We sell fashion watches through department stores and online. Customers want a black metal wrist watch without hands or digits, whose dial stays dark until blue LEDs show the time on request.

1. Volume: 20,000 a year.
2. Works cost: 45 euros at most, with tooling spread over three years.
3. Reading: hours and exact minutes, shown for about 4 seconds at each request.
4. Watch head, controls included: at most 50 mm wide from 9 to 3 o'clock, 58 mm long and 14 mm thick.
5. Whole watch: at most 160 g.
6. Fit: wrists of 165 to 200 mm, in steps of 5 mm or less. Opening it must add at least 35 mm to the loop, to pass the hand.
7. Fastening: opens by hand at 5 to 20 N. Shut, it bears a 40 N pull along the bracelet.
8. Reading control: worked by a finger at 2 to 6 N anywhere on its face, and unharmed by a 40 N push.
9. Setting: not possible by accident in wear, and no special tool.
10. Power: standard coin cells that any watch repairer stocks and can change. 12 months or more at 20 readings a day.
11. Environment: 3 bar of water pressure, sweat, and a parked car at 60 °C.
12. Skin contact: nickel release within EU limits, tested to EN 1811.
13. Service: the bracelet comes off the head with the spring bars our centres stock, 1.5 mm thick for a 16 mm gap.

We have a tool room, machining, presses, polymer moulding, laser and ultrasonic joining, and an assembly hall. Regular suppliers cover forging, die and investment casting, powder metallurgy, glass, ceramics, leather, photo-etching, electronics, wire forming, printing, plating and vapour coating.

## Design

**1. Loads behind the numbers**
I size the bracelet pull and the push on a control at 50 N, a quarter over the brief. Water at 3 bar on the 37.9 mm lens opening pushes with 0.3 × π × 18.95² = 338 N.

**2. Exact minutes from few lights**
- A ring of 60 lights at radius 20, about the most a 50 mm head allows, has a pitch of 2.1 mm. With 1 mm webs the marks are 1 mm long, hard to count, and need 60 LEDs.
- I use two rings instead. The inner one, at radius 16, has 12 hour arcs. The outer one, at 17.6, has 11 five-minute arcs and five short marks for the minutes 0 to 4 between them. That makes 28 windows. The long 12 o'clock arc takes three LEDs, so there are 30.
- The circle has 13 equal sectors, and the two at the top hold the long arc and the marks. The price is that arcs stray from their clock angles: one o'clock sits at 41.5°, not 30°.

**3. Enough voltage within 14 mm**
- Blue LEDs need about 3 V. One CR2032 gives 3 V when new and would let them fade. Two CR2016 in series take the same 3.2 mm and give 6 V.
- Two CR2025 would add 1.8 mm and make the head 14.3 mm thick, which is too much.
- The stack from the back is 1.5 back, 0.8 cushion, 0.3 retainer, 3.2 cells, 0.6 contact, 0.8 board, 1.4 baffle, 0.2 film, 0.2 mask, 0.4 flange and 3.1 lens: 12.5 mm.
- 90 mAh over 8,760 h allows 10 µA on average. Twenty readings of 4 s at 5 mA use 4.6 µA, which leaves over 5 µA for timekeeping.

**4. Cells changed without touching the lens**
Loading from the front would break the lens seal at every cell change. Mask, film, module and cells therefore enter from behind and stop against a flange in the case. A foam cushion, squeezed from 1.2 to 0.8 mm, holds the module there. An ABS frame carries the board, cells and switches. The stainless retainer is the positive terminal, and a spring takes it to the board.

**5. Light that stays in its own window**
A white polypropylene baffle gives each window a pocket, a blue PET film spreads the light, and a 0.2 mm black brass mask cuts the sharp edge. Webs between arcs are about 1 mm.

**6. Keeping 3 bar out**
- The back's O-ring has a 1 mm cord in a 0.75 mm gland, a squeeze of 25%. The four screws stand outside it and need no seals.
- The lens presses a 0.45 mm ring into a 0.35 mm gap, a squeeze of 22%.
- The flange projects 0.75 mm and is 0.4 mm thick. With the water load at its inner edge, 338 / (2π × 18.2) × 0.75 / (0.4² / 6) = 83 MPa. That suits moulded stainless 316, which yields at 140 MPa or more, but the ledge is slim.
- The lens is acrylic. Shaped glass or sapphire with a recess for the centre disc would eat into the 45 euros. Acrylic scratches more easily.

**7. A button that stops on the case**
- The round head, 4.1 mm across, stands 1.2 mm out near 2 o'clock. An oblong one of 8 × 3.4 mm could be pressed 4 mm off centre instead of 2.05, and would jam there on a dry stem.
- The stroke is 0.8 mm, while the switch moves only 0.2, so a silicone cap takes up the difference. A collar under the head lands on a post round the stem's bore, and the case takes the finger's force.
- One spring, wound for about 0.7 N at rest, returns it. Water on the 1.4 mm bore pushes with only 0.46 N, so it can't work the button.
- The setting pusher near 4 o'clock has the same seat and spring, but is flush and is pressed with a pen tip.

**8. Length in small steps, mass under 160 g**
- Links at 5 mm pitch would meet the step alone, but take about 30 links a watch. I use 17 at 8.8 mm, and three pairs of holes in the clasp cover divide the step.
- Links 1 mm thicker would add 165 mm³ × 0.0079 g × 17 = 22 g, and the watch would weigh 167 g. They stay at 3.4 mm over the crown.
- The spring bars' 0.8 mm tips see 25 N / 0.5 mm² = 50 MPa in shear.

**9. A clasp that opens wide and shuts flat**
- A butterfly clasp leaves no room for a row of holes. A Z-fold has an inner leaf, a middle leaf and a curved cover.
- Open, the leaves span 50.1 mm and the cover adds 27.3. Shut, the clasp spans 35.3. The gain is 42.1 mm.
- Notches in the cover's flanges drop over the ends of the nose pin and share the pull with the leaves and the catch. The catch is 0.2 mm spring steel 301.
- The opening stop is a tongue 7 mm wide, made for the hand's force and not for a hard pull on the open bracelet.

**10. Making 20,000 a year**
- *Case, links:* metal injection moulding in 316. The case's lugs and ribs would take many milling set-ups, and there are 340,000 links. One mould serves every link, and only the drilled holes differ. It asks for draft and round edges. Seats and gland are machined afterwards.
- *Bezel, button, setting pusher:* turned 316. The bezel is 0.04 mm tight on the case's neck, so both diameters are held to grade 7.
- *Lens, baffle, frame, switch caps:* injection moulded, with gates where nothing mates. The lens's sealing band is turned to size.
- *Centre disc, back, retainer (304), mask (brass):* blanked, with webs at least as wide as the sheet is thick. The disc is ground while it spins.
- *Clasp leaves, negative contact, catch:* stamped and bent from strip, with inside radii above its thickness.
- *Clasp cover:* drawn in 304, then pierced, so that the holes stay true.
- *Film, insulators, cushion:* cut on steel rules.
- *Springs:* coiled. *Board:* FR4, placed and reflowed in panels.
- *Finish:* black vapour coating on the visible steel pieces we make, except the back.

**11. Bought parts**
Cells, switches, O-rings, lens ring, E-clips, screws, spring bars, split pins and clasp pins.

**12. Order of assembly**
1. Solder switches, contact and spring to the board; add caps and insulators.
2. Lay the board on the frame, press the baffle's pegs through it, and screw it down.
3. Press the lens ring and the lens into the case and the bezel over its neck, then bond the disc.
4. From behind, lay in mask and film.
5. Fit button and pusher with springs and greased O-rings; clip them inside.
6. Drop in the module, then the cells, and screw on the retainer.
7. Grease the gasket, screw on the back with its cushion, and test for leaks.
8. Hang the end links on the case with the spring bars and pin the other links on. Weld the catch into the cover, join the clasp with its two links, set the hook by force gauge, and pin it to the bracelet.

**13. Check against the brief**
1. Volume: met by the choice of processes.
2. Cost: not costed. Moulded steel, one link mould, the acrylic lens and trade parts serve it. Parts, labour and tooling, the last spread over 60,000 watches, must be priced against the 45 euros before release.
3. Reading: the windows show every minute; the 4 s is to be tested.
4. Head: met, about 44 × 51.6 × 12.5 mm.
5. Mass: met, 145 g by estimate.
6. Fit: met. The loop is about 223 to 228 mm with all links and 144 to 149 with nine out. The largest step is 8.8 − 4.3 = 4.5 mm. Opening adds about 42 mm.
7. Fastening: 7 to 16 N to open by estimate, but 3 to 26 N if the hook sits 0.2 mm off. The upper limit leaves it only (20 − 16) / (26 − 16) × 0.2 = 0.08 mm. Each hook is therefore bent to its place after welding, until a force gauge shows the clasp opening well inside 5 to 20 N: met when new, at the price of a step on every watch. The 40 N pull is to be tested, and so is whether the opening force lasts over repeated opening.
8. Reading control: where the switch closes, the spring takes about 1 N, the switch 1.6 N and the greased seal 0.3 N, so about 2.9 N in the middle, to be tested. Missed off centre with a dry stem. At the head's edge, in a guide 3.1 mm long, friction of 0.3 makes it 2.9 / (1 − 2 × 0.3 × 2.05 / 3.1) = 4.8 N, but friction of 0.5 makes it 8.6 N. Pressing right home can still take more than 6 N. Before the case's mould is ordered, a lighter switch and a softer cap must be found by trial, until a dry button works within 6 N all round its edge and a greased one still needs 2 N in the middle. The model doesn't have them yet. A 50 N push puts 50 / 1.8 = 28 MPa on the post under the collar. It bends the floor round the post, 0.6 mm thick at the rib but only 0.43 beside it, to at most about 50 / (2π × 1.1) × 1 / 2 / (0.43² / 6) = 117 MPa, under the steel's 140: met for the case when pushed in the middle. At the head's edge the collar bears on one side of the post and the stress is higher. That isn't shown yet: it must be worked out before the mould is ordered, and the floor thickened if it would yield. What the soft cap passes on to the switch is to be tested.
9. Setting: met for the tool, a pen tip. The pusher is flush but 4.1 mm wide, so accidental pressing in wear is to be tested. If it happens, the head must be made narrower or sunk below the flank.
10. Power: standard cells, met. Life is about 16 months by estimate, to be tested.
11. Environment: to be tested. At the ends of the tolerances the squeeze may fall to about 14% at the back and 11% on the stems.
12. Nickel release: to be tested.
13. Spring bars: met, 1.5 mm in a 16 mm gap.

design.py (build123d, millimetres) builds the pieces and their assembly, and ends with product, the parts list, where each made piece names the folder of its shop programs. Its other words: bodies: what moves as one, the first standing still; joins: how the copies of a body hold; joints: a tree, each at 0 in the pose drawn; flexible: thin and springy; stops: copies that meet at the end of a range; loops: pins that close a linkage; followers: pushed along until they touch; springs: their two ends; order: each copy with the way it comes from, and how far; show: about six seconds of the product at work; stands: false if it is held, hung or bolted down; bends: pressed aside as the other moves; yearly: how many are made in a year; spec: the ratings, loads, sizes and flows of such a product; tolerances: datums, sizes and fits that matter, by piece. Part 1 of 2:

FILE: design.py
"""LED ring wrist watch. The watch's own frame: z out of the face, y to 12 o'clock, z = 0 at the case's rear face."""
from math import acos, atan2, copysign, cos, degrees, hypot, radians, sin, tan

from build123d import *


DRAFT = 1
# Case: the shoulders' corners are (x, y), the crease across their top is (r, z)
CASE_R, EDGE_R, LUG_CORNER = 22, 0.3, 1.2
SHOULDER_ROOT, SHOULDER_TIP = (15, 16), (12.1, 25.8)
CASE_TOP, CREASE, LUG_SLOPE = 7.1, (24.5, 5.9), 39
LUG_GAP, NOTCH_Y = 16, 22.6  # for a standard 16 mm spring bar
BAR_Y, BAR_Z, BAR_D, BAR_TIP_D, BAR_TIP_L, LUG_HOLE = 24.5, 1.9, 1.5, 0.8, 1.2, 0.9
BORE_R, FLANGE_R, FLANGE_T = 19, 18.2, 0.4
NECK_R, NECK_EDGE_Z, NECK_CREST, LENS_SEAT_R, LEAD = 19.7, 8.45, 0.2, 18.95, 0.1  # the neck carries the bezel outside and the lens inside
RIB_R, RIB_W, RIB_Z = 18.8, 2.3, 1.4  # ribs that lengthen the stems' bores and seat their clips
KEY_CIRCLE, KEY_R, KEY_H, KEY_PLAY = 19.05, 0.55, 2.3, 0.15  # rib that keeps the module from turning
GASKET_ID, GASKET_CORD, GLAND_W, GLAND_H = 40, 1, 1.5, 0.75  # O-ring 40 x 1, squeezed by a quarter
# Back
BACK_R, BACK_T, EAR_R = 21.7, 1.5, 2.4
BACK_SCREWS = [(x, y) for x in (-11, 11) for y in (-19.9, 19.9)]
BACK_SCREW_D, BACK_SCREW_L, BACK_HEAD_D, BACK_HOLE, BACK_SINK_D = 1.6, 4, 3, 1.8, 3.6  # ISO 7046 M1.6 in an ISO 15065 countersink
TAP_DRILL, TAP_DEPTH, DRILL_DEPTH = 1.25, 3.6, 4.3
# Module, from the back forward
MODULE_R, WALL, CRUSH_R, CRUSH_D, PRY_NOTCH = 18.85, 1.1, 19.02, 0.8, (300, 4)  # the notch is (angle, width)
NOTCH_W, MASK_NOTCH_R, BOARD_NOTCH_R, BAFFLE_NOTCH_R = 2.7, 18.6, 18, 17.6  # the module drops in past the clipped stems
CUSHION_OD, CUSHION_ID, CUSHION_T = 21.4, 15, 1.2
CELL_D, CELL_H, CELL_CAP_D, WELL_R = 20, 1.6, 17.5, 10.15  # IEC CR2016
RETAINER_R, RETAINER_T, RETAINER_EYE, RETAINER_Z = 14.5, 0.3, 8, 0.8
CONTACT_GAP, CONTACT_T, CONTACT_W, CONTACT_BASE, CONTACT_RISE, CONTACT_BEND_R = 0.6, 0.1, 4, 3.6, 5, 0.4
INSULATOR_GAP, FILM_T = 5, 0.2
BOARD_T, BAFFLE_H, MASK_T, MASK_PILOT = 0.8, 1.4, 0.2, 3
CELL_Z = RETAINER_Z + RETAINER_T
BOARD_Z = CELL_Z + 2 * CELL_H + CONTACT_GAP
BAFFLE_Z = BOARD_Z + BOARD_T
MASK_Z = BAFFLE_Z + BAFFLE_H + FILM_T
FLANGE_Z = MASK_Z + MASK_T
LENS_Z = FLANGE_Z + FLANGE_T
BOSS_CIRCLE, BOSS_D, PILOT_D, GATE_FLAT, GATE_BAY = 12.3, 3.2, 1.1, 18.3, 9.5
SCREW_D, SCREW_L, SCREW_HEAD, SCREW_HOLE, PILOT_DEPTH = 1.4, 3.5, (2.5, 0.5), 1.6, 3.2
BOARD_SCREWS, RETAINER_SCREWS, PLUS_ANGLE = (90, 210, 330), (30, 150, 270), 180  # degrees clockwise from 12 o'clock
SPRING, PLUS_HOLE = (1.8, 0.2), 2.2  # a spring is (outside diameter, wire)
BAFFLE_BORE, PEG_CIRCLE, PEG_D, PEG_L, PEG_HOLE, PEGS = 14, 13.8, 1.2, 2.5, 1.25, (0, 240)
PEG_SOCKET = 1.15  # across the flats of a hexagon, which crush the peg along six lines
SWITCH_BODY, PLUNGER, SWITCH_TRAVEL, SWITCH_BAY = (4.5, 3.3, 2.6), (2, 1.2, 0.8), 0.2, (6, 12.1)
CAP_PAD, CAP_WALL, CAP_SLEEVE, CAP_GRIP = 1.5, 0.6, 0.5, 0.2
# Display: thirteen equal sectors, of which the two at 12 o'clock hold the long arc and the five minute marks
SECTOR, ARC_GAP, MARKS = 360 / 13, 3.7, 5
INNER_RING, OUTER_RING, WINDOW_W = 16, 17.6, 1
INNER_POCKET, OUTER_POCKET = (15.1, 16.4), (17.1, 18.1)
ARCS = [(k + 0.5) * SECTOR for k in range(1, 12)]
MARK_ANGLES = [(k - MARKS // 2) * 2 * SECTOR / MARKS for k in range(MARKS)]
INNER_ARCS = [(0, 2 * SECTOR)] + [(a, SECTOR) for a in ARCS]
OUTER_ARCS = [(a, 2 * SECTOR / MARKS) for a in MARK_ANGLES] + [(a, SECTOR) for a in ARCS]
KEY_ANGLE = -3 * SECTOR
# Face
BEZEL_R, BEZEL_BORE_R, BEZEL_EDGE_Z, BEZEL_TOP = 20.5, 18.7, 8.7, 9.4
BEZEL_T, BEZEL_PRESS = 0.5, 0.04
LENS_R, LENS_DOME_R, FACE_Z = 18.6, 11, 11
LENS_SEAL_T, LENS_SEAL_H = 0.45, 0.8  # watch crystal I-ring, squeezed by a fifth
NECK_TOP, LENS_SEAL_ID = LENS_Z + LENS_SEAL_H, round(LENS_R + LENS_SEAT_R - LENS_SEAL_T, 1)
DISC_R, DISC_T = 13.75, 0.5
DISC_BOND = 0.1  # room for elastic adhesive
# Button and setting pusher: z runs outward from the floor of their seats
BUTTON_ANGLE, BUTTON_HEAD_H = 60, 1.55  # its head is as wide as the pusher's, but stands out
STROKE, FREE_TRAVEL = 0.8, 0.1  # the switch closes at about 0.5, its cap takes the rest
STEM_Z, SEAT_R = BOARD_Z - SWITCH_BODY[1] / 2, 20.4
STEM_BORE, STEM_D, STEM_NECK_D, STEM_L = 1.4, 1.35, 1.25, 2.2
SEAL_ID, SEAL_CORD, SEAL_GROOVE_D, SEAL_GROOVE_W, SEAL_AT = 0.7, 0.4, 0.78, 0.5, -0.4  # greased O-rings, squeezed by a fifth once stretched on
CLIP_ID, CLIP_OD, CLIP_T, CLIP_GROOVE_W = 0.8, 2, 0.2, 0.4  # DIN 6799 size 0.8; the springs keep it on the groove's inner wall
PUSHER_ANGLE, PUSHER_HEAD, PUSHER_COLLAR = BUTTON_ANGLE + 2 * SECTOR, (4.1, 0.35), (2.2, 0.45)  # (diameter, height)
PUSHER_SPRING, PUSHER_SEAT_D, PUSHER_WELL = (2.9, 0.25), 4.2, 1  # the spring stands in a well round the bore
CLIP_AT, PLUNGER_AT = RIB_R - SEAT_R, -STEM_L - FREE_TRAVEL - CAP_PAD
PUSHER_SPRING_L = PUSHER_WELL + STROKE + PUSHER_COLLAR[1]
# Bracelet
LINK_W, TONGUE_W, LINK_PITCH, LINK_H, LINK_EDGE_R = 23, 15.8, 8.8, 3, 0.35
TONGUE_Y, TONGUE_CROWN, TONGUE_END_R = (-1.7, 5.4), (1, 1.9), 1.1  # a crown is the height over the pins at its (ends, middle)
FORK_Y, FORK_CROWN, FORK_END_R = (2.6, 10.2), (1.15, 1.65), 1.1
PIN_D, PIN_L, PIN_HOLE, BAR_HOLE = 1, 22.5, 1.1, 1.6
UPPER_HEADINGS = [37, 44, 76, 101, 114, 124, 131, 136]  # degrees that each link has turned round the wrist
LOWER_HEADINGS = [44, 54, 58, 80, 96, 113, 129, 143]
LUG_SWING, LINK_SWING, LEAF_SWING, COVER_SWING = (-65, 90), (-120, 125), (-145, 160), (25, 170)  # degrees from straight that the joints allow
# Folding clasp, about the centre of its cover's curve: a place is (degrees from the cover's middle, depth under it)
CLASP_T, CLASP_PLAY, COVER_R, COVER_SPAN, COVER_DEPTH = 0.6, 0.3, 42, 66, 4.2
COVER_BEND_R, COVER_CORNER, SEAT_W = 1.2, 0.5, 1.75
NOSE_PIN, PIVOT, FOLD_PIN = (-27, 2.7), (-14, 1.9), (16, 1.4)
ADJUST_HOLES, CLASP_BAR_TIP_L = [(22.5 + 3.5 * k, 2.3) for k in range(3)], 0.55  # for a standard 23 mm spring bar, which stands in the middle pair
CLASP_PIN_D, CURL, ARCH_R = 1.5, 285, 36
INNER_ARCH, MIDDLE_ARCH = 14.5, 9  # degrees at which a leaf leaves its chord
COVER_INSIDE, INNER_W = LINK_W + CLASP_PLAY, LUG_GAP - CLASP_PLAY
COVER_W, MIDDLE_W, MIDDLE_HEAD = COVER_INSIDE + 2 * CLASP_T, 20.5, 3
STOP_W, STOP_L, STOP_SLOT, STOP_ROOT, MIDDLE_FORK = 7, 3.2, 0.9, 2, 2.5  # the inner leaf's tongue, on which the root of the middle leaf's fork lands
FOLD_SWING = 164  # where it lands
CATCH_W, CATCH_T, CATCH_BEND_R, CATCH_PAD, CATCH_AT = 15, 0.2, 1.2, 4, -16
CATCH_DROP, CATCH_WRAP, CATCH_LIP = 12, 10, 70  # the leg wraps past square, under the knuckle
CATCH_SEAT = (COVER_R**2 - CATCH_PAD**2 / 4) ** 0.5  # the pad is a chord of the cover
INNER_LEAF, MIDDLE_LEAF = (NOSE_PIN, FOLD_PIN, 1, CLASP_PIN_D, INNER_ARCH), (PIVOT, FOLD_PIN, -1, BAR_HOLE, MIDDLE_ARCH)  # (from, to, side of the curls, their bore, arch)

BASE = (Align.CENTER, Align.CENTER, Align.MIN)
TOP = (Align.CENTER, Align.CENTER, Align.MAX)


def dial(r, angle):
    """The point at radius r, angle degrees clockwise from 12 o'clock."""
    return r * sin(radians(angle)), r * cos(radians(angle))


def seat(angle):
    """The floor of a button's seat in the case's flank, with z outward and y toward the face."""
    return Plane((*dial(SEAT_R, angle), STEM_Z), x_dir=dial(1, angle - 90), z_dir=dial(1, angle))


def arc_window(r0, r1, angle, span, corner=0.15):
    """One segment of a light ring."""
    a0, a1 = angle - (span - ARC_GAP) / 2, angle + (span - ARC_GAP) / 2
    with BuildSketch() as window:
        with BuildLine():
            ThreePointArc(dial(r1, a1), dial(r1, angle), dial(r1, a0))
            Line(dial(r1, a0), dial(r0, a0))
            ThreePointArc(dial(r0, a0), dial(r0, angle), dial(r0, a1))
            Line(dial(r0, a1), dial(r1, a1))
        make_face()
        fillet(window.vertices(), corner)
    return window.sketch


def bent_strip(start, heading, runs, t):
    """Section of a bent strip along its middle line. A run is a straight length, or a bend (degrees to the left, inside radius)."""
    here, left = Vector(start), Vector(0, 1).rotate(Axis.Z, heading)
    edges = [Edge.make_line(here - left * t / 2, here + left * t / 2)]
    for run in runs:
        sides = here - left * t / 2, here + left * t / 2
        if isinstance(run, tuple):
            angle, r = run
            hub = here + left * copysign(r + t / 2, angle)
            edges += [Edge.make_three_point_arc(*(hub + (p - hub).rotate(Axis.Z, angle * f) for f in (0, 0.5, 1))) for p in sides]
            here, left = hub + (here - hub).rotate(Axis.Z, angle), left.rotate(Axis.Z, angle)
        else:
            step = left.rotate(Axis.Z, -90) * run
            edges += [Edge.make_line(p, p + step) for p in sides]
            here += step
    edges.append(Edge.make_line(here - left * t / 2, here + left * t / 2))
    return Face(Wire.combine(edges)[0])


def sharp_edges(part):
    """Edges where two faces meet at 45 degrees or more."""
    normals = {}
    for face in part.faces():
        for edge in face.edges():
            normals.setdefault(edge, []).append(face.normal_at(edge @ 0.5))
    return [edge for edge, n in normals.items() if len(n) == 2 and n[0].dot(n[1]) < 0.7]


def make_case_body(stock=0):
    """The case before it is drilled; stock is left on the neck, the rear face and the gland."""
    (x0, y0), (x1, y1) = SHOULDER_ROOT, SHOULDER_TIP
    with BuildPart() as case:
        with BuildSketch() as plan:
            Circle(CASE_R)
            Polygon((x0, -y0), (x0, y0), (x1, y1), (-x1, y1), (-x0, y0), (-x0, -y0), (-x1, -y1), (x1, -y1), align=None)
            fillet([v for v in plan.vertices() if abs(v.Y) > NOTCH_Y], LUG_CORNER)
        extrude(amount=LENS_Z)
        draft([f for f in case.faces() if abs(f.normal_at().Z) < 0.1], Plane.XY, DRAFT / 2)
        # The top falls away in two cones, shoulder and lug
        with BuildSketch(Plane.XZ) as crown:
            reach = CREASE[0] + 6
            Polygon((0, 0), (reach, 0), (reach, CREASE[1] - 6 * tan(radians(LUG_SLOPE))), CREASE, (BEZEL_R + 0.3, CASE_TOP), (0, CASE_TOP), align=None)
            fillet([v for v in crown.vertices() if abs(v.X - CREASE[0]) < 0.01], 1)
        revolve(axis=Axis.Z, mode=Mode.INTERSECT)
        # The lugs are round underneath, so that the links can swing
        with BuildSketch(Plane.YZ) as side:
            Rectangle(2 * y1 + 0.2, LENS_Z, align=(Align.CENTER, Align.MIN))
            fillet(side.vertices().group_by(Axis.Y)[0], BAR_Z)
        extrude(amount=2 * CASE_R, both=True, mode=Mode.INTERSECT)
        fillet([e for e in case.edges() if abs(abs(e.center().Y) - y0) < 1 and e.bounding_box().size.Z > BAR_Z], 1.5)
        fillet(sharp_edges(case.part), EDGE_R)
        with BuildSketch():
            with Locations((0, NOTCH_Y + 5), (0, -NOTCH_Y - 5)):
                RectangleRounded(LUG_GAP, 10, 0.2)
        extrude(amount=CASE_TOP, taper=-DRAFT / 2, mode=Mode.SUBTRACT)
        if stock:
            extrude(case.faces().sort_by(Axis.Z)[0], amount=stock)
        with BuildSketch(Plane.XZ):
            Polygon((0, 0), (NECK_R + stock, 0), (NECK_R + stock, NECK_EDGE_Z + stock), (LENS_SEAT_R + NECK_CREST, NECK_TOP + stock), (0, NECK_TOP + stock), align=None)
        revolve(axis=Axis.Z)
        with BuildSketch(Plane.XZ):
            lean, top = FLANGE_Z * tan(radians(DRAFT / 2)), NECK_TOP + stock
            Polygon((0, -stock), (BORE_R + lean / 2, -stock), (BORE_R - lean / 2, FLANGE_Z), (FLANGE_R, FLANGE_Z), (FLANGE_R, LENS_Z + stock),
                    (LENS_SEAT_R - stock, LENS_Z + stock), (LENS_SEAT_R - stock, top - LEAD), (LENS_SEAT_R - stock + LEAD, top), (0, top), align=None)
            with Locations(((GASKET_ID + GASKET_CORD) / 2, -stock)):
                Rectangle(GLAND_W - 2 * stock, GLAND_H, align=(Align.CENTER, Align.MIN))
        revolve(axis=Axis.Z, mode=Mode.SUBTRACT)
        with Locations((*dial(KEY_CIRCLE, KEY_ANGLE), FLANGE_Z)):
            Cylinder(KEY_R, KEY_H, align=TOP)
        with BuildSketch(Plane.XY.offset(FLANGE_Z)):
            for angle in (BUTTON_ANGLE, PUSHER_ANGLE):
                with Locations(dial(RIB_R + 0.25 - (FLANGE_Z - STEM_Z) * tan(radians(DRAFT / 2)), angle)):
                    Rectangle(RIB_W, 0.5, rotation=-angle)
        extrude(amount=RIB_Z - FLANGE_Z, taper=DRAFT / 2)
    return case.part


def make_case():
    with BuildPart() as case:
        add(make_case_body())
        with Locations(*[seat(a).offset(-PUSHER_WELL) for a in (BUTTON_ANGLE, PUSHER_ANGLE)]):
            Cylinder(PUSHER_SEAT_D / 2, PUSHER_WELL + 3, align=BASE, mode=Mode.SUBTRACT)
            Cylinder(PUSHER_COLLAR[0] / 2, PUSHER_WELL, align=BASE)
        with Locations(seat(BUTTON_ANGLE), seat(PUSHER_ANGLE)):
            CounterSinkHole(STEM_BORE / 2, STEM_BORE / 2 + LEAD, 3, counter_sink_angle=90)
        with Locations((0, BAR_Y, BAR_Z), (0, -BAR_Y, BAR_Z)):
            Cylinder(LUG_HOLE / 2, 2 * CASE_R, rotation=(0, 90, 0), mode=Mode.SUBTRACT)
        with Locations(*BACK_SCREWS):
            Cylinder(BACK_SCREW_D / 2, TAP_DEPTH, align=BASE, mode=Mode.SUBTRACT)
            Cylinder(TAP_DRILL / 2, DRILL_DEPTH, align=BASE, mode=Mode.SUBTRACT)
    return case.part


def make_bezel():
    """Pressed over the case's neck; its lip covers the lens's seal."""
    bore, top, edge = NECK_R - BEZEL_PRESS / 2, BEZEL_TOP - CASE_TOP, BEZEL_EDGE_Z - CASE_TOP
    fall = (top - edge) * (bore - BEZEL_BORE_R) / (BEZEL_R - BEZEL_BORE_R)
    with BuildPart() as bezel:
        with BuildSketch(Plane.XZ) as section:
            Polygon((bore, 0), (BEZEL_R, 0), (BEZEL_R, edge), (BEZEL_BORE_R, top), (BEZEL_BORE_R, top - BEZEL_T), (bore, top - BEZEL_T - fall), align=None)
            chamfer(section.vertices().group_by(Axis.Y)[0].sort_by(Axis.X)[0], LEAD)
        revolve(axis=Axis.Z)
    return bezel.part


def make_lens():
    """Domed over the light rings, with a recess for the centre disc. It is pressed into its seal, down to the case's flange."""
    recess, top, rim = DISC_R + 0.1, FACE_Z - LENS_Z, BEZEL_TOP - LENS_Z
    floor = top - DISC_T - DISC_BOND
    with BuildPart() as lens:
        with BuildSketch(Plane.XZ):
            with BuildLine():
                Polyline((recess + 0.3, top), (recess, top), (recess, floor), (0, floor), (0, 0), (LENS_R - LEAD, 0), (LENS_R, 2 * LEAD), (LENS_R, rim))
                RadiusArc((LENS_R, rim), (recess + 0.3, top), -LENS_DOME_R)
            make_face()
        revolve(axis=Axis.Z)
    return lens.part


def make_disc():
    """Its face is ground with a circular grain."""
    with BuildPart() as disc:
        Cylinder(DISC_R, DISC_T, align=BASE)
    return disc.part


def keyed_circle(notch_r):
    """The module's outline, with notches for the case's key and for its ribs and stems."""
    with BuildSketch() as outline:
        Circle(MODULE_R)
        with Locations(dial(KEY_CIRCLE, KEY_ANGLE)):
            Circle(KEY_R + KEY_PLAY, mode=Mode.SUBTRACT)
        for angle in (BUTTON_ANGLE, PUSHER_ANGLE):
            with Locations(dial(notch_r + 2, angle)):
                RectangleRounded(NOTCH_W, 4, 0.5, rotation=-angle, mode=Mode.SUBTRACT)
    return outline.sketch


def ring_windows(r, arcs):
    return [arc_window(r - WINDOW_W / 2, r + WINDOW_W / 2, *arc) for arc in arcs]


def make_mask():
    windows = ring_windows(INNER_RING, INNER_ARCS) + ring_windows(OUTER_RING, OUTER_ARCS)
    with BuildPart() as mask:
        with BuildSketch():
            add(keyed_circle(MASK_NOTCH_R))
            add(windows, mode=Mode.SUBTRACT)
            Circle(MASK_PILOT / 2, mode=Mode.SUBTRACT)
        extrude(amount=MASK_T)
    return mask.part


def make_diffuser():
    with BuildPart() as diffuser:
        with BuildSketch():
            add(keyed_circle(MASK_NOTCH_R))
            Circle(BAFFLE_BORE, mode=Mode.SUBTRACT)
        extrude(amount=FILM_T)
    return diffuser.part


def make_baffle():
    """One pocket for each window keeps its light from the next. Its pegs are pressed into the frame, and locate the board on it."""
    pockets = [arc_window(*radii, *arc, 0.3) for radii, arcs in ((INNER_POCKET, INNER_ARCS), (OUTER_POCKET, OUTER_ARCS)) for arc in arcs]
    pegs = [dial(PEG_CIRCLE, a) for a in PEGS]
    with BuildPart() as baffle:
        with BuildSketch():
            add(keyed_circle(BAFFLE_NOTCH_R))
            Circle(BAFFLE_BORE, mode=Mode.SUBTRACT)
            with Locations(*pegs):
                Circle(PEG_D / 2 + 0.3)
            add(pockets, mode=Mode.SUBTRACT)
        extrude(amount=BAFFLE_H)
        with Locations(*pegs):
            Cylinder(PEG_D / 2, PEG_L, align=TOP)
    return baffle.part


def make_board():
    with BuildPart() as board:
        with BuildSketch():
            add(keyed_circle(BOARD_NOTCH_R))
            with Locations(*[dial(BOSS_CIRCLE, a) for a in BOARD_SCREWS]):
                Circle(SCREW_HOLE / 2, mode=Mode.SUBTRACT)
            with Locations(*[dial(PEG_CIRCLE, a) for a in PEGS]):
                Circle(PEG_HOLE / 2, mode=Mode.SUBTRACT)
        extrude(amount=BOARD_T)
    return board.part

def make_frame():
    """A web against the board, a rim whose crush ribs centre it in the case, and the well for the cells, notched to prise them out."""
    lean, web, face = BOARD_Z * tan(radians(DRAFT)), BOARD_Z - WALL, Plane.XY.offset(BOARD_Z)
    bosses, plus = [dial(BOSS_CIRCLE, a) for a in BOARD_SCREWS + RETAINER_SCREWS], dial(BOSS_CIRCLE, PLUS_ANGLE)
    with BuildPart() as frame:
        with BuildSketch(Plane.XZ) as section:
            Polygon((WELL_R, BOARD_Z), (WELL_R + lean, CELL_Z), (WELL_R + WALL, CELL_Z), (WELL_R + WALL + lean, web),
                    (MODULE_R - WALL - 2 * lean, web), (MODULE_R - WALL - lean, CELL_Z), (MODULE_R - lean, CELL_Z), (MODULE_R, BOARD_Z), align=None)
            fillet(section.vertices().group_by(Axis.Y)[-2], WALL / 3)
        revolve(axis=Axis.Z)
        with BuildSketch(face):
            with Locations(*bosses):
                Circle(BOSS_D / 2)
            with Locations(plus):
                Circle(PLUS_HOLE / 2 + 1)
            with Locations(*[dial(CRUSH_R - CRUSH_D / 2, a) for a in BOARD_SCREWS]):
                Circle(CRUSH_D / 2)
        extrude(amount=CELL_Z - BOARD_Z, taper=DRAFT)
        with BuildSketch(face):
            with Locations(*[dial(BOSS_CIRCLE, a) for a in RETAINER_SCREWS]):
                Circle(PILOT_D / 2)
            with Locations(*[dial(PEG_CIRCLE, a) for a in PEGS]):
                RegularPolygon(PEG_SOCKET / 2, 6, major_radius=False)
            with Locations(plus):
                Circle(PLUS_HOLE / 2)
        extrude(amount=-BOARD_Z, mode=Mode.SUBTRACT)
        # The board screws' bosses are closed toward the retainer, and a flat in a gap of the rim keeps the gate's stub off the case
        with Locations(face), Locations(*[dial(BOSS_CIRCLE, a) for a in BOARD_SCREWS]):
            Cylinder(PILOT_D / 2, PILOT_DEPTH, align=TOP, mode=Mode.SUBTRACT)
        split(bisect_by=Plane((-GATE_FLAT, 0, BOARD_Z), z_dir=Vector(1, 0, 0).rotate(Axis.Y, -DRAFT / 2)))
        with BuildSketch(Plane.XY.offset(web)):
            with Locations(dial(WELL_R + WALL / 2, PRY_NOTCH[0])):
                Rectangle(PRY_NOTCH[1], 3 * WALL, rotation=-PRY_NOTCH[0])
            with Locations((-GATE_FLAT, 0)):
                Rectangle(4 * WALL, GATE_BAY)
        extrude(amount=-web, taper=-DRAFT, mode=Mode.SUBTRACT)
        for angle in (BUTTON_ANGLE, PUSHER_ANGLE):
            with BuildSketch(face):
                with Locations(dial(SWITCH_BAY[1] + 4, angle)):
                    RectangleRounded(SWITCH_BAY[0], 8, 0.5, rotation=-angle)
            extrude(amount=-BOARD_Z, taper=-DRAFT, mode=Mode.SUBTRACT)
    return frame.part


def make_retainer():
    """Holds the cells in their well and is their positive terminal."""
    with BuildPart() as retainer:
        with BuildSketch():
            Circle(RETAINER_R)
            Circle(RETAINER_EYE / 2, mode=Mode.SUBTRACT)
            with Locations(*[dial(BOSS_CIRCLE, a) for a in RETAINER_SCREWS]):
                Circle(SCREW_HOLE / 2, mode=Mode.SUBTRACT)
        extrude(amount=RETAINER_T)
    return retainer.part


def make_cushion():
    """At its free thickness. Squeezed by a third between back and retainer, it keeps the module against the case's flange."""
    with BuildPart() as cushion:
        Cylinder(CUSHION_OD / 2, CUSHION_T, align=BASE)
        Hole(CUSHION_ID / 2)
    return cushion.part


def make_switch_cap():
    """Stretched over a switch's plunger. Its pad takes the end of the stroke, so that the case stops the finger."""
    with BuildPart() as cap:
        with BuildSketch(Plane.XY.offset(-CAP_SLEEVE)):
            RectangleRounded(PLUNGER[0] + 2 * CAP_WALL, PLUNGER[1] + 2 * CAP_WALL, CAP_WALL)
        extrude(amount=CAP_SLEEVE + CAP_PAD)
        Box(PLUNGER[0] - CAP_GRIP, PLUNGER[1] - CAP_GRIP, CAP_SLEEVE, align=TOP, mode=Mode.SUBTRACT)
    return cap.part


def contact_finger():
    """Runs of one finger: it rises until its crown bears on the cell."""
    bends = (2 * CONTACT_BEND_R + CONTACT_T) * (1 - cos(radians(CONTACT_RISE)))
    return [(CONTACT_RISE, CONTACT_BEND_R), (CONTACT_GAP - CONTACT_T - bends) / sin(radians(CONTACT_RISE)), (-4 * CONTACT_RISE, CONTACT_BEND_R), 0.8]


def make_negative_contact():
    with BuildPart() as contact:
        with BuildSketch(Plane.XZ):
            add(bent_strip((0, CONTACT_T / 2), 0, [CONTACT_BASE / 2, *contact_finger()], CONTACT_T))
        extrude(amount=CONTACT_W / 2, both=True)
        mirror(about=Plane.YZ)
    return contact.part


def make_insulator():
    """One lies on each side of the negative contact."""
    with BuildPart() as insulator:
        with BuildSketch() as outline:
            Circle(CELL_D / 2)
            split(bisect_by=Plane.XZ.offset(-INSULATOR_GAP / 2), keep=Keep.BOTTOM)
            fillet(outline.vertices().group_by(Axis.Y)[0], 1)
        extrude(amount=FILM_T)
    return insulator.part


def coil(outside, wire, length):
    with BuildPart() as spring:
        Cylinder(outside / 2, length, align=BASE)
        Hole(outside / 2 - wire)
    return spring.part


def make_contact_spring():
    return coil(*SPRING, BOARD_Z - CELL_Z)


def make_pusher_spring():
    return coil(*PUSHER_SPRING, PUSHER_SPRING_L)


def stem():
    """Grooved for its O-ring and its clip. Only the land between them bears, so the guide reaches from there to the head in its pocket."""
    with BuildPart() as turned:
        with BuildSketch(Plane.XZ) as section:
            with Locations((0, -STEM_L)):
                Rectangle(STEM_D / 2, STEM_L + SEAL_AT, align=Align.MIN)
                Rectangle(STEM_NECK_D / 2, STEM_L + STROKE, align=Align.MIN)
            chamfer(section.vertices().group_by(Axis.Y)[0].sort_by(Axis.X)[-1], LEAD)
            with Locations((SEAL_GROOVE_D / 2, SEAL_AT)):
                Rectangle(1, SEAL_GROOVE_W, align=(Align.MIN, Align.CENTER), mode=Mode.SUBTRACT)
            with Locations((CLIP_ID / 2, CLIP_AT - CLIP_T)):
                Rectangle(1, CLIP_GROOVE_W, align=Align.MIN, mode=Mode.SUBTRACT)
        revolve(axis=Axis.Z)
    return turned.part


def button_head():
    """Round and small, so that a push at its edge tilts it little. Its collar ends the stroke."""
    with BuildPart() as head:
        with Locations((0, 0, STROKE + PUSHER_COLLAR[1])):
            Cylinder(PUSHER_HEAD[0] / 2, BUTTON_HEAD_H, align=BASE)
            Cylinder(PUSHER_COLLAR[0] / 2, PUSHER_COLLAR[1], align=TOP)
        fillet(head.edges().group_by(Axis.Z)[-1], 0.15)
    return head.part


def make_button():
    with BuildPart() as button:
        add([button_head(), stem()])
    return button.part


def make_pusher():
    """Flush with the flank. Its spring bears under the head, and its collar ends the stroke."""
    with BuildPart() as pusher:
        with Locations((0, 0, STROKE + PUSHER_COLLAR[1])):
            Cylinder(PUSHER_HEAD[0] / 2, PUSHER_HEAD[1], align=BASE)
            Cylinder(PUSHER_COLLAR[0] / 2, PUSHER_COLLAR[1], align=TOP)
        chamfer(pusher.edges().group_by(Axis.Z)[-1], LEAD)
        add(stem())
    return pusher.part


def back_outline():
    x, y = BACK_SCREWS[-1]
    with BuildSketch() as outline:
        Circle(BACK_R)
        RectangleRounded(2 * (x + EAR_R), 2 * (y + EAR_R), EAR_R)
        fillet([v for v in outline.vertices() if abs(hypot(v.X, v.Y) - BACK_R) < 0.01 and abs(v.Y) > 1], 2)
    return outline.sketch


def make_back():
    """Its outer face lies at z = 0."""
    with BuildPart() as back:
        extrude(back_outline(), amount=BACK_T)
        with Locations(Plane.XY.reverse()):
            with Locations(*BACK_SCREWS):
                CounterSinkHole(BACK_HOLE / 2, BACK_SINK_D / 2, counter_sink_angle=90)
    return back.part


def link_section(span, crown, end_r):
    """Side view of a link's centre bar or of a side piece: flat on the wrist, crowned outside."""
    (y0, y1), (ends, middle) = span, crown
    with BuildSketch() as section:
        with BuildLine():
            Polyline((y0, ends), (y0, -LINK_H / 2), (y1, -LINK_H / 2), (y1, ends))
            ThreePointArc((y1, ends), ((y0 + y1) / 2, middle), (y0, ends))
        make_face()
        fillet(section.vertices(), end_r)
    return section.sketch


def make_link_body():
    """A link before it is drilled: a rounded centre bar, set off by a seam from the two side pieces that form its fork."""
    bar, side = link_section(TONGUE_Y, TONGUE_CROWN, TONGUE_END_R), link_section(FORK_Y, FORK_CROWN, FORK_END_R)
    with BuildPart() as link:
        with BuildSketch(Plane.YZ.offset(LUG_GAP / 2)):
            add(side)
        extrude(amount=(LINK_W - LUG_GAP) / 2)
        mirror(about=Plane.YZ)
        with BuildSketch(Plane.YZ):
            add(bar)
        extrude(amount=TONGUE_W / 2, both=True)
        fillet([e for face in link.faces().filter_by(Plane.YZ) for e in face.edges()], LINK_EDGE_R)
        with BuildSketch(Plane.YZ):
            add(bar)
            add(side, mode=Mode.INTERSECT)
            offset(amount=-0.8 * LINK_EDGE_R)
        extrude(amount=LUG_GAP / 2 + LINK_EDGE_R, both=True)
    return link.part


def make_link(tongue_hole=PIN_HOLE, fork_hole=PIN_D):
    with BuildPart() as link:
        add(make_link_body())
        with BuildSketch(Plane.YZ):
            Circle(tongue_hole / 2)
            with Locations((LINK_PITCH, 0)):
                Circle(fork_hole / 2)
        extrude(amount=LINK_W, both=True, mode=Mode.SUBTRACT)
    return link.part


def make_end_link():
    return make_link(tongue_hole=BAR_HOLE)


def make_clasp_link():
    return make_link(fork_hole=BAR_HOLE)


def under_cover(angle, depth):
    """(y, z) of a place in the clasp."""
    return Vector(dial(COVER_R - depth, angle))


def leaf_runs(start, end, side, bore, arch):
    """Runs of an arched clasp leaf between two knuckles, which curl outward (side 1) or toward the wrist (-1)."""
    span, a = (under_cover(*end) - under_cover(*start)).length, radians(arch)
    straight = (span / 2 - (ARCH_R + CLASP_T / 2 + side * (bore + CLASP_T) / 2) * sin(a)) / cos(a)
    return [(side * CURL, bore / 2), straight, (-2 * arch, ARCH_R), straight, (side * CURL, bore / 2)]


def leaf_strip(leaf, width):
    """A leaf before it is notched: y runs from its first pin to the fold."""
    side, bore, arch = leaf[2:]
    heading = arch - side * CURL
    with BuildPart() as strip:
        with BuildSketch(Plane.YZ):
            add(bent_strip(Vector(0, -side * (bore + CLASP_T) / 2).rotate(Axis.Z, heading), heading, leaf_runs(*leaf), CLASP_T))
        extrude(amount=width / 2, both=True)
    return strip.part


def leaf_end(leaf, far=True):
    """At one of a leaf's pins, with y along the strip."""
    start, end, arch = under_cover(*leaf[0]), under_cover(*leaf[1]), leaf[-1]
    return Plane.XY.moved(Location((0, (end - start).length, 0), (-arch, 0, 0)) if far else Rot(arch, 0, 0))


def make_inner_leaf():
    """It lies on the wrist. Between the two knuckles of the fold a tongue runs straight on, and ends the clasp's opening."""
    fold = leaf_end(INNER_LEAF)
    with BuildPart() as leaf:
        add(leaf_strip(INNER_LEAF, INNER_W))
        with BuildSketch(fold):
            Rectangle(STOP_W, 2 * STOP_ROOT)
            with GridLocations(STOP_W + STOP_SLOT, 0, 2, 1):
                SlotOverall(2 * STOP_ROOT, STOP_SLOT, rotation=90)
        extrude(amount=2, both=True, mode=Mode.SUBTRACT)
        with BuildSketch(fold.offset(-CLASP_PIN_D / 2)) as tongue:
            with Locations((0, STOP_L)):
                Rectangle(STOP_W, STOP_L + STOP_ROOT, align=(Align.CENTER, Align.MAX))
            fillet(tongue.vertices().group_by(Axis.Y)[-1], COVER_CORNER)
        extrude(amount=-CLASP_T)
    return leaf.part


def make_middle_leaf():
    """Its head fills the cover from flange to flange, and its fork takes the inner leaf."""
    with BuildPart() as leaf:
        add(leaf_strip(MIDDLE_LEAF, LINK_W))
        with BuildSketch(leaf_end(MIDDLE_LEAF, far=False)):
            with Locations(*[(s * (MIDDLE_W / 2 + 5), MIDDLE_HEAD) for s in (-1, 1)]):
                RectangleRounded(10, COVER_R, COVER_CORNER, align=(Align.CENTER, Align.MIN))
        extrude(amount=10, both=True, mode=Mode.SUBTRACT)
        with BuildSketch(leaf_end(MIDDLE_LEAF)):
            RectangleRounded(LUG_GAP, 2 * MIDDLE_FORK, COVER_CORNER)
        extrude(amount=2, both=True, mode=Mode.SUBTRACT)
    return leaf.part


def cover_side():
    """A flange. Its notch drops over the end of the nose pin, and takes the bracelet's pull."""
    inner, outer = COVER_R - COVER_DEPTH, COVER_R + 2 * CLASP_T
    with BuildSketch() as side:
        with BuildLine():
            ends = [[dial(r, k * COVER_SPAN / 2) for k in (-1, 0, 1)] for r in (inner, outer)]
            for arc in ends:
                ThreePointArc(*arc)
            for k in (0, 2):
                Line(ends[0][k], ends[1][k])
        make_face()
        with Locations(under_cover(*NOSE_PIN)):
            SlotCenterPoint((0, -SEAT_W), (0, 0), SEAT_W, mode=Mode.SUBTRACT)
        fillet([v for v in side.vertices() if hypot(v.X, v.Y) < inner + 0.01], COVER_CORNER)
    return side.sketch


def cover_form(skin, span, depth):
    """The room inside the cover, grown by skin."""
    with BuildPart() as form:
        with BuildSketch(Plane.XZ.rotated((span / 2, 0, 0))) as section:
            with Locations((0, COVER_R + skin)):
                Rectangle(COVER_INSIDE + 2 * skin, depth + skin, align=(Align.CENTER, Align.MAX))
            fillet(section.vertices().group_by(Axis.Y)[-1], COVER_BEND_R + skin)
        revolve(axis=-Axis.X, revolution_arc=span)
    return form.part


def make_clasp_cover():
    """Curved to the wrist, it takes both ends of the bracelet between its flanges. A row of holes adjusts the length."""
    with BuildPart() as cover:
        add(cover_form(CLASP_T, COVER_SPAN + 4, COVER_DEPTH + 1))
        add(cover_form(0, COVER_SPAN + 8, COVER_DEPTH + 2), mode=Mode.SUBTRACT)
        with BuildSketch(Plane.YZ):
            add(cover_side())
            with Locations(*[under_cover(*hole) for hole in (PIVOT, *ADJUST_HOLES)]):
                Circle(LUG_HOLE / 2, mode=Mode.SUBTRACT)
        extrude(amount=COVER_W, both=True, mode=Mode.INTERSECT)
    return cover.part


def catch_runs():
    """The pad, the tongue that drops away from the cover, the leg that presses under the inner leaf's knuckle, and the lip that leads it on."""
    pin, drop, wrap = under_cover(NOSE_PIN[0] - CATCH_AT, NOSE_PIN[1]), radians(CATCH_DROP), radians(CATCH_WRAP)
    room = CLASP_PIN_D / 2 + CLASP_T - CATCH_BEND_R
    ahead, down = -pin.X - CATCH_PAD / 2 + room * cos(wrap), CATCH_SEAT - CATCH_T - CATCH_BEND_R - pin.Y + room * sin(wrap)
    tongue = (ahead * cos(wrap) + down * sin(wrap)) / cos(drop - wrap)
    leg = (down - tongue * sin(drop)) / cos(wrap)
    return [CATCH_PAD, (CATCH_DROP, CATCH_BEND_R), tongue, (90 - CATCH_DROP + CATCH_WRAP, CATCH_BEND_R), leg, (-CATCH_LIP, CATCH_BEND_R)]


def make_catch():
    """A spring hook, spot welded inside the cover. It rides over the knuckle and draws the cover onto the nose pin; a fingernail lifts it off."""
    with BuildPart() as catch:
        with BuildSketch(Plane.YZ):
            add(bent_strip((CATCH_PAD / 2, -CATCH_T / 2), 180, catch_runs(), CATCH_T))
        extrude(amount=CATCH_W / 2, both=True)
    return catch.part


# Bought parts
def make_cell():
    with BuildPart() as cell:
        Cylinder(CELL_D / 2, CELL_H - 0.2, align=BASE)
        Cylinder(CELL_CAP_D / 2, CELL_H, align=BASE)
    return cell.part


def make_switch():
    with BuildPart() as switch:
        with Locations((0, 0, -PLUNGER[2])):
            Box(*SWITCH_BODY, align=TOP)
            Box(PLUNGER[0] + 0.1, PLUNGER[1] + 0.1, 1 + SWITCH_TRAVEL, align=TOP, mode=Mode.SUBTRACT)
    return switch.part


def make_plunger():
    with BuildPart() as plunger:
        Box(*PLUNGER[:2], PLUNGER[2] + 1, align=TOP)
    return plunger.part


def make_o_ring(bore, cord):
    with BuildPart() as ring:
        Torus((bore + cord) / 2, cord / 2)
    return ring.part


def make_lens_seal():
    with BuildPart() as ring:
        Cylinder(LENS_SEAL_ID / 2 + LENS_SEAL_T, LENS_SEAL_H, align=BASE)
        Hole(LENS_SEAL_ID / 2)
    return ring.part


def make_clip():
    with BuildPart() as clip:
        with BuildSketch():
            Circle(CLIP_OD / 2)
            Circle(CLIP_ID / 2, mode=Mode.SUBTRACT)
            Polygon((-0.3, 0), (0.3, 0), (0.3, 0.4), (0.6, 1.1), (-0.6, 1.1), (-0.3, 0.4), align=None, mode=Mode.SUBTRACT)
        extrude(amount=-CLIP_T)
    return clip.part


def make_module_screw():
    with BuildPart() as screw:
        Cylinder(SCREW_HEAD[0] / 2, SCREW_HEAD[1], align=BASE)
        Cylinder(SCREW_D / 2, SCREW_L, align=TOP)
        with Locations((0, 0, SCREW_HEAD[1])):
            for turn in (0, 90):
                Box(1.4, 0.3, 0.35, rotation=(0, 0, turn), align=TOP, mode=Mode.SUBTRACT)
    return screw.part


def make_back_screw():
    with BuildPart() as screw:
        Cone(BACK_SCREW_D / 2, BACK_SINK_D / 2, (BACK_SINK_D - BACK_SCREW_D) / 2, align=TOP)
        Cylinder(BACK_HEAD_D / 2, BACK_SCREW_L, align=TOP, mode=Mode.INTERSECT)
        Cylinder(BACK_SCREW_D / 2, BACK_SCREW_L, align=TOP)
        for turn in (0, 90):
            Box(1.6, 0.35, 0.5, rotation=(0, 0, turn), align=TOP, mode=Mode.SUBTRACT)
    return screw.part


def make_spring_bar(gap, tip):
    with BuildPart() as bar:
        Cylinder(BAR_D / 2, gap - 2 * LEAD, rotation=(0, 90, 0))
        Cylinder(BAR_TIP_D / 2, gap + 2 * tip, rotation=(0, 90, 0))
    return bar.part


def make_split_pin():
    """As fitted: its bowed end, 1.2 across when free, is sprung into the fork's hole."""
    with BuildPart() as pin:
        Cylinder(PIN_D / 2, PIN_L, rotation=(0, 90, 0))
        with Locations((PIN_L / 2, 0, 0)):
            Box(8, 0.15, PIN_D, mode=Mode.SUBTRACT)
    return pin.part


def make_clasp_pin(length):
    with BuildPart() as pin:
        Cylinder(CLASP_PIN_D / 2, length, rotation=(0, 90, 0))
        chamfer(pin.edges().filter_by(GeomType.CIRCLE), LEAD)
    return pin.part


def pins(headings):
    """(y, z) of each pin along one half of the bracelet, from the spring bar on."""
    places = [(BAR_Y, BAR_Z)]
    for a in headings:
        places.append((places[-1][0] + LINK_PITCH * cos(radians(a)), places[-1][1] - LINK_PITCH * sin(radians(a))))
    return places


def chord_of(start, end):
    """Length and slope of the line between two places in the clasp."""
    line = under_cover(*end) - under_cover(*start)
    return line.length, degrees(atan2(line.Y, line.X))


def closing_headings():
    """Headings of the last lower link and of the clasp, which close the loop."""
    (y0, z0), (y1, z1) = pins(LOWER_HEADINGS)[-1], pins(UPPER_HEADINGS)[-1]
    gap, chord = hypot(y0 + y1, z0 - z1), degrees(atan2(z0 - z1, -y1 - y0)) % 360
    corner = lambda a, b: degrees(acos((a * a + gap * gap - b * b) / (2 * a * gap)))
    span, rise = chord_of(NOSE_PIN, ADJUST_HOLES[1])
    return chord - corner(LINK_PITCH, span), chord + corner(span, LINK_PITCH) + rise


def chain(start, headings):
    return [start * Location((0, y, z), (-a, 0, 0)) for (y, z), a in zip(pins(headings), headings)]


def in_clasp(place):
    return Pos(0, under_cover(*place).X, under_cover(*place).Y)


HEIGHT = max(y for y, z in pins(LOWER_HEADINGS)) + TONGUE_CROWN[1]
WATCH = Location((0, 0, HEIGHT), (90, 0, 0))
UPPER = chain(WATCH, UPPER_HEADINGS)
LOOP_HEADINGS = [*LOWER_HEADINGS, *closing_headings()]
*LOWER, NOSE = chain(WATCH * Rot(0, 0, 180), LOOP_HEADINGS)
FORK, CLASP = Pos(0, LINK_PITCH, 0), NOSE * in_clasp(NOSE_PIN).inverse()
FOLD, COVER_PIVOT = CLASP * in_clasp(FOLD_PIN), CLASP * in_clasp(PIVOT)
BUTTON, PUSHER = (WATCH * seat(a).location for a in (BUTTON_ANGLE, PUSHER_ANGLE))
REAR = Rot(180, 0, 0)

if __name__ == "__main__":
    link, end_link, clasp_link, pin = make_link(), make_end_link(), make_clasp_link(), make_split_pin()
    assembly = Compound(children=[
        WATCH * make_case(),  # Case-1

        WATCH * Pos(0, 0, CASE_TOP) * make_bezel(),  # Bezel-1
        WATCH * Pos(0, 0, LENS_Z) * make_lens(),  # Lens-1
        WATCH * Pos(0, 0, LENS_Z) * make_lens_seal(),  # Lens seal-1

        WATCH * Pos(0, 0, FACE_Z - DISC_T) * make_disc(),  # Centre disc-1
        WATCH * Pos(0, 0, MASK_Z) * make_mask(),  # Mask-1
        WATCH * Pos(0, 0, MASK_Z - FILM_T) * make_diffuser(),  # Diffuser-1
        WATCH * Pos(0, 0, BAFFLE_Z) * make_baffle(),  # Baffle-1
        WATCH * Pos(0, 0, BOARD_Z) * make_board(),  # LED board-1
        *[place * Pos(0, 0, PLUNGER_AT) * make_switch() for place in (BUTTON, PUSHER)],  # Switch
        *[place * Pos(0, 0, PLUNGER_AT) * make_plunger() for place in (BUTTON, PUSHER)],  # Switch plunger
        *[place * Pos(0, 0, PLUNGER_AT) * make_switch_cap() for place in (BUTTON, PUSHER)],  # Switch cap
        WATCH * Pos(0, 0, BOARD_Z) * REAR * make_negative_contact(),  # Negative contact-1
        *[WATCH * Location((0, 0, BOARD_Z - FILM_T), turn) * make_insulator() for turn in (0, 180)],  # Insulator
        WATCH * make_frame(),  # Module frame-1
        *[WATCH * Pos(0, 0, CELL_Z + k * CELL_H) * make_cell() for k in (1, 0)],  # Cell
        WATCH * Pos(*dial(BOSS_CIRCLE, PLUS_ANGLE), CELL_Z) * make_contact_spring(),  # Contact spring-1
        WATCH * Pos(0, 0, RETAINER_Z) * make_retainer(),  # Cell retainer-1
        *[WATCH * Pos(*dial(BOSS_CIRCLE, a), BAFFLE_Z) * make_module_screw() for a in BOARD_SCREWS],  # Board screw
        *[WATCH * Pos(*dial(BOSS_CIRCLE, a), RETAINER_Z) * REAR * make_module_screw() for a in RETAINER_SCREWS],  # Retainer screw
        BUTTON * make_button(),  # Button-1
        BUTTON * Pos(0, 0, SEAL_AT) * make_o_ring(SEAL_ID, SEAL_CORD),  # Button seal-1
        PUSHER * make_pusher(),  # Setting pusher-1
        *[place * Pos(0, 0, -PUSHER_WELL) * make_pusher_spring() for place in (BUTTON, PUSHER)],  # Pusher spring
        PUSHER * Pos(0, 0, SEAL_AT) * make_o_ring(SEAL_ID, SEAL_CORD),  # Pusher seal-1
        *[place * Pos(0, 0, CLIP_AT) * make_clip() for place in (BUTTON, PUSHER)],  # Stem clip
        WATCH * Pos(0, 0, GLAND_H / 2) * make_o_ring(GASKET_ID, GASKET_CORD),  # Back gasket-1
        WATCH * Pos(0, 0, -BACK_T) * make_back(),  # Back-1
        WATCH * Pos(0, 0, (RETAINER_Z - CUSHION_T) / 2) * make_cushion(),  # Cushion-1
        *[WATCH * Pos(x, y, -BACK_T) * REAR * make_back_screw() for x, y in BACK_SCREWS],  # Back screw
        *[place * make_spring_bar(LUG_GAP, BAR_TIP_L) for place in (UPPER[0], LOWER[0])],  # Spring bar
        *[place * end_link for place in (UPPER[0], LOWER[0])],  # End link
        *[place * link for place in UPPER[1:-1] + LOWER[1:-1]],  # Link
        *[place * clasp_link for place in (UPPER[-1], LOWER[-1])],  # Clasp link
        *[place * FORK * pin for place in UPPER[:-1] + LOWER[:-1]],  # Split pin
        *[place * make_spring_bar(COVER_INSIDE, CLASP_BAR_TIP_L) for place in (UPPER[-1] * FORK, COVER_PIVOT)],  # Clasp bar
        NOSE * Rot(chord_of(NOSE_PIN, FOLD_PIN)[1], 0, 0) * make_inner_leaf(),  # Inner leaf-1
        COVER_PIVOT * Rot(chord_of(PIVOT, FOLD_PIN)[1], 0, 0) * make_middle_leaf(),  # Middle leaf-1
        CLASP * make_clasp_cover(),  # Clasp cover-1
        CLASP * Rot(-CATCH_AT, 0, 0) * Pos(0, 0, CATCH_SEAT) * make_catch(),  # Catch-1
        NOSE * make_clasp_pin(COVER_W),  # Nose pin-1
        FOLD * make_clasp_pin(MIDDLE_W),  # Fold pin-1
    ])


def at(place, x=0, y=0, z=0):
    return list((place * Pos(x, y, z)).position)


def way(place, *direction):
    return list((place * Pos(*direction)).position - place.position)


def made(folder, material, finish, **more):
    return {"folder": folder, "material": material, "finish": finish, **more}


def copies(name, count):
    return [f"{name}-{k + 1}" for k in range(count)]


def put(names, source, travel):
    return {"put": names if isinstance(names, list) else [names], "from": source, "travel": travel}


def hinge(name, on, moves, place, **more):
    return {"name": name, "type": "hinge", "on": on, "moves": moves, "at": at(place), "axis": way(place, -1, 0, 0), **more}


def link_hinge(name, on, place, swing, posed):
    return hinge(name, on, name, place, range=[round(limit - posed) for limit in swing], limp=True)


def chain_hinges(bodies, places, headings):
    turns = [b - a for a, b in zip([0, *headings], headings)]
    return [link_hinge(body, on, place, LUG_SWING if on == "case" else LINK_SWING, turn) for body, on, place, turn in zip(bodies, ["case", *bodies], places, turns)]


def slide(name, place, stroke):
    return {"name": name, "type": "slide", "on": "case", "moves": name, "at": at(place), "axis": way(place, 0, 0, -1), "range": [0, stroke]}


BLACK = "blackened steel"  # black vapour coating (PVD)
FRONT, BEHIND, SIDE = [0, -1, 0], [0, 1, 0], [1, 0, 0]
N_UPPER, PLACES = len(UPPER), UPPER + LOWER
LINK_NAMES, PIN_NAMES = copies("Link", len(PLACES) - 4), copies("Split pin", len(PLACES) - 2)
LINKS = ["End link-1", *LINK_NAMES[:N_UPPER - 2], "Clasp link-1", "End link-2", *LINK_NAMES[N_UPPER - 2:], "Clasp link-2"]
FORKED = [k for k, name in enumerate(LINKS) if not name.startswith("Clasp")]
PINS = dict(zip(FORKED, PIN_NAMES))  # the split pin in each link's fork
LINK_BODIES = [f"upper {k + 1}" for k in range(N_UPPER)] + [f"lower {k + 1}" for k in range(len(LOWER))]
SWITCH = {"bought": "side-push tactile switch SMD 4.5 x 3.4 x 3.3, 0.2 travel, 1.6 N, 12 V 50 mA", "material": "PA6"}
MODULE_SCREW = {"bought": f"thread-forming miniature pan head screw {SCREW_D} x {SCREW_L}", "material": "steel", "finish": "nickel",
                "threads": [{"male": True, "d": SCREW_D, "pitch": -0.3, "from": [0, 0, 0], "to": [0, 0, -SCREW_L]}]}

product = {
    "name": "LED ring wrist watch",
    "yearly": 20000,
    "pieces": {
        "Case": made("case", "stainless steel 316", BLACK),
        "Bezel": made("bezel", "stainless steel 316", BLACK),
        "Lens": made("lens", "acrylic", "clear"),
        "Centre disc": made("disc", "stainless steel 304", BLACK),
        "Mask": made("mask", "brass C260", "black paint"),
        "Diffuser": made("diffuser", "PET", "#1860ff plastic"),
        "Baffle": made("baffle", "PP", "white plastic"),
        "LED board": made("board", "FR4", "white plastic"),
        "Negative contact": made("negative_contact", "stainless spring steel 301", "gold", flexible=True),
        "Insulator": made("insulator", "PET", "white plastic"),
        "Module frame": made("frame", "ABS", "black plastic"),
        "Contact spring": made("contact_spring", "stainless steel 304", "gold"),
        "Cell retainer": made("retainer", "stainless steel 304", "stainless steel"),
        "Switch cap": made("switch_cap", "silicone", "grey rubber"),
        "Cushion": made("cushion", "foam", "black foam"),
        "Button": made("button", "stainless steel 316", BLACK),
        "Setting pusher": made("pusher", "stainless steel 316", BLACK),
        "Pusher spring": made("pusher_spring", "stainless steel 304", "stainless steel"),
        "Back": made("back", "stainless steel 304", "stainless steel"),
        "End link": made("end_link", "stainless steel 316", BLACK),
        "Link": made("link", "stainless steel 316", BLACK),
        "Clasp link": made("clasp_link", "stainless steel 316", BLACK),
        "Inner leaf": made("inner_leaf", "stainless steel 304", BLACK),  # both leaves are quarter-hard strip
        "Middle leaf": made("middle_leaf", "stainless steel 304", BLACK),
        "Clasp cover": made("clasp_cover", "stainless steel 304", BLACK),
        "Catch": made("catch", "stainless spring steel 301", BLACK, flexible=True),
        "Switch": {**SWITCH, "finish": "steel", "grams": 0.08},
        "Switch plunger": {**SWITCH, "finish": "black plastic", "grams": 0.01},
        "Cell": {"bought": "lithium coin cell CR2016 3 V 90 mAh", "material": "stainless steel", "finish": "stainless steel", "grams": 1.8},
        "Board screw": MODULE_SCREW,
        "Retainer screw": MODULE_SCREW,
        "Button seal": {"bought": f"ORING {SEAL_ID}x{SEAL_CORD}", "material": "rubber NBR"},
        "Pusher seal": {"bought": f"ORING {SEAL_ID}x{SEAL_CORD}", "material": "rubber NBR"},
        "Stem clip": {"bought": "E-clip DIN 6799 size 0.8", "material": "stainless spring steel 301", "finish": "stainless steel", "flexible": True},
        "Lens seal": {"bought": f"watch crystal I-ring gasket {LENS_SEAL_ID} x {LENS_SEAL_T} x {LENS_SEAL_H}", "material": "TPE", "finish": "black rubber"},
        "Back gasket": {"bought": "ORING 40x1", "material": "rubber NBR"},
        "Back screw": {"bought": "countersunk screw ISO 7046 M1.6 x 4 A2 with locking patch", "material": "stainless steel 304", "finish": "stainless steel", "threads": [{"male": True, "d": BACK_SCREW_D, "pitch": 0.35, "from": [0, 0, (BACK_SCREW_D - BACK_SINK_D) / 2], "to": [0, 0, -BACK_SCREW_L]}]},
        "Spring bar": {"bought": "watch spring bar 1.5 x 16 with sprung tips", "material": "stainless steel 304", "finish": "stainless steel"},
        "Clasp bar": {"bought": "clasp spring bar 1.5 x 23 with short sprung tips", "material": "stainless steel 304", "finish": "stainless steel"},
        "Split pin": {"bought": "bracelet split spring pin 1.0 x 22.5", "material": "stainless spring steel 301", "finish": "stainless steel"},
        "Nose pin": {"bought": f"watch clasp pin {CLASP_PIN_D} x {COVER_W:g}", "material": "stainless steel 304", "finish": "stainless steel"},
        "Fold pin": {"bought": f"watch clasp pin {CLASP_PIN_D} x {MIDDLE_W}", "material": "stainless steel 304", "finish": "stainless steel"},
    },
    "bodies": {
        "case": ["Case-1"],
        "button": ["Button-1", "Button seal-1", "Stem clip-1"],
        "pusher": ["Setting pusher-1", "Pusher seal-1", "Stem clip-2"],
        "button switch": ["Switch plunger-1", "Switch cap-1"],
        "pusher switch": ["Switch plunger-2", "Switch cap-2"],
        **{body: [LINKS[k], PINS[k]] if k in PINS else [LINKS[k]] for k, body in enumerate(LINK_BODIES)},
        "inner leaf": ["Inner leaf-1", "Nose pin-1", "Fold pin-1"],
        "middle leaf": ["Middle leaf-1"],
        "cover": ["Clasp cover-1", "Catch-1", *copies("Clasp bar", 2)],
    },
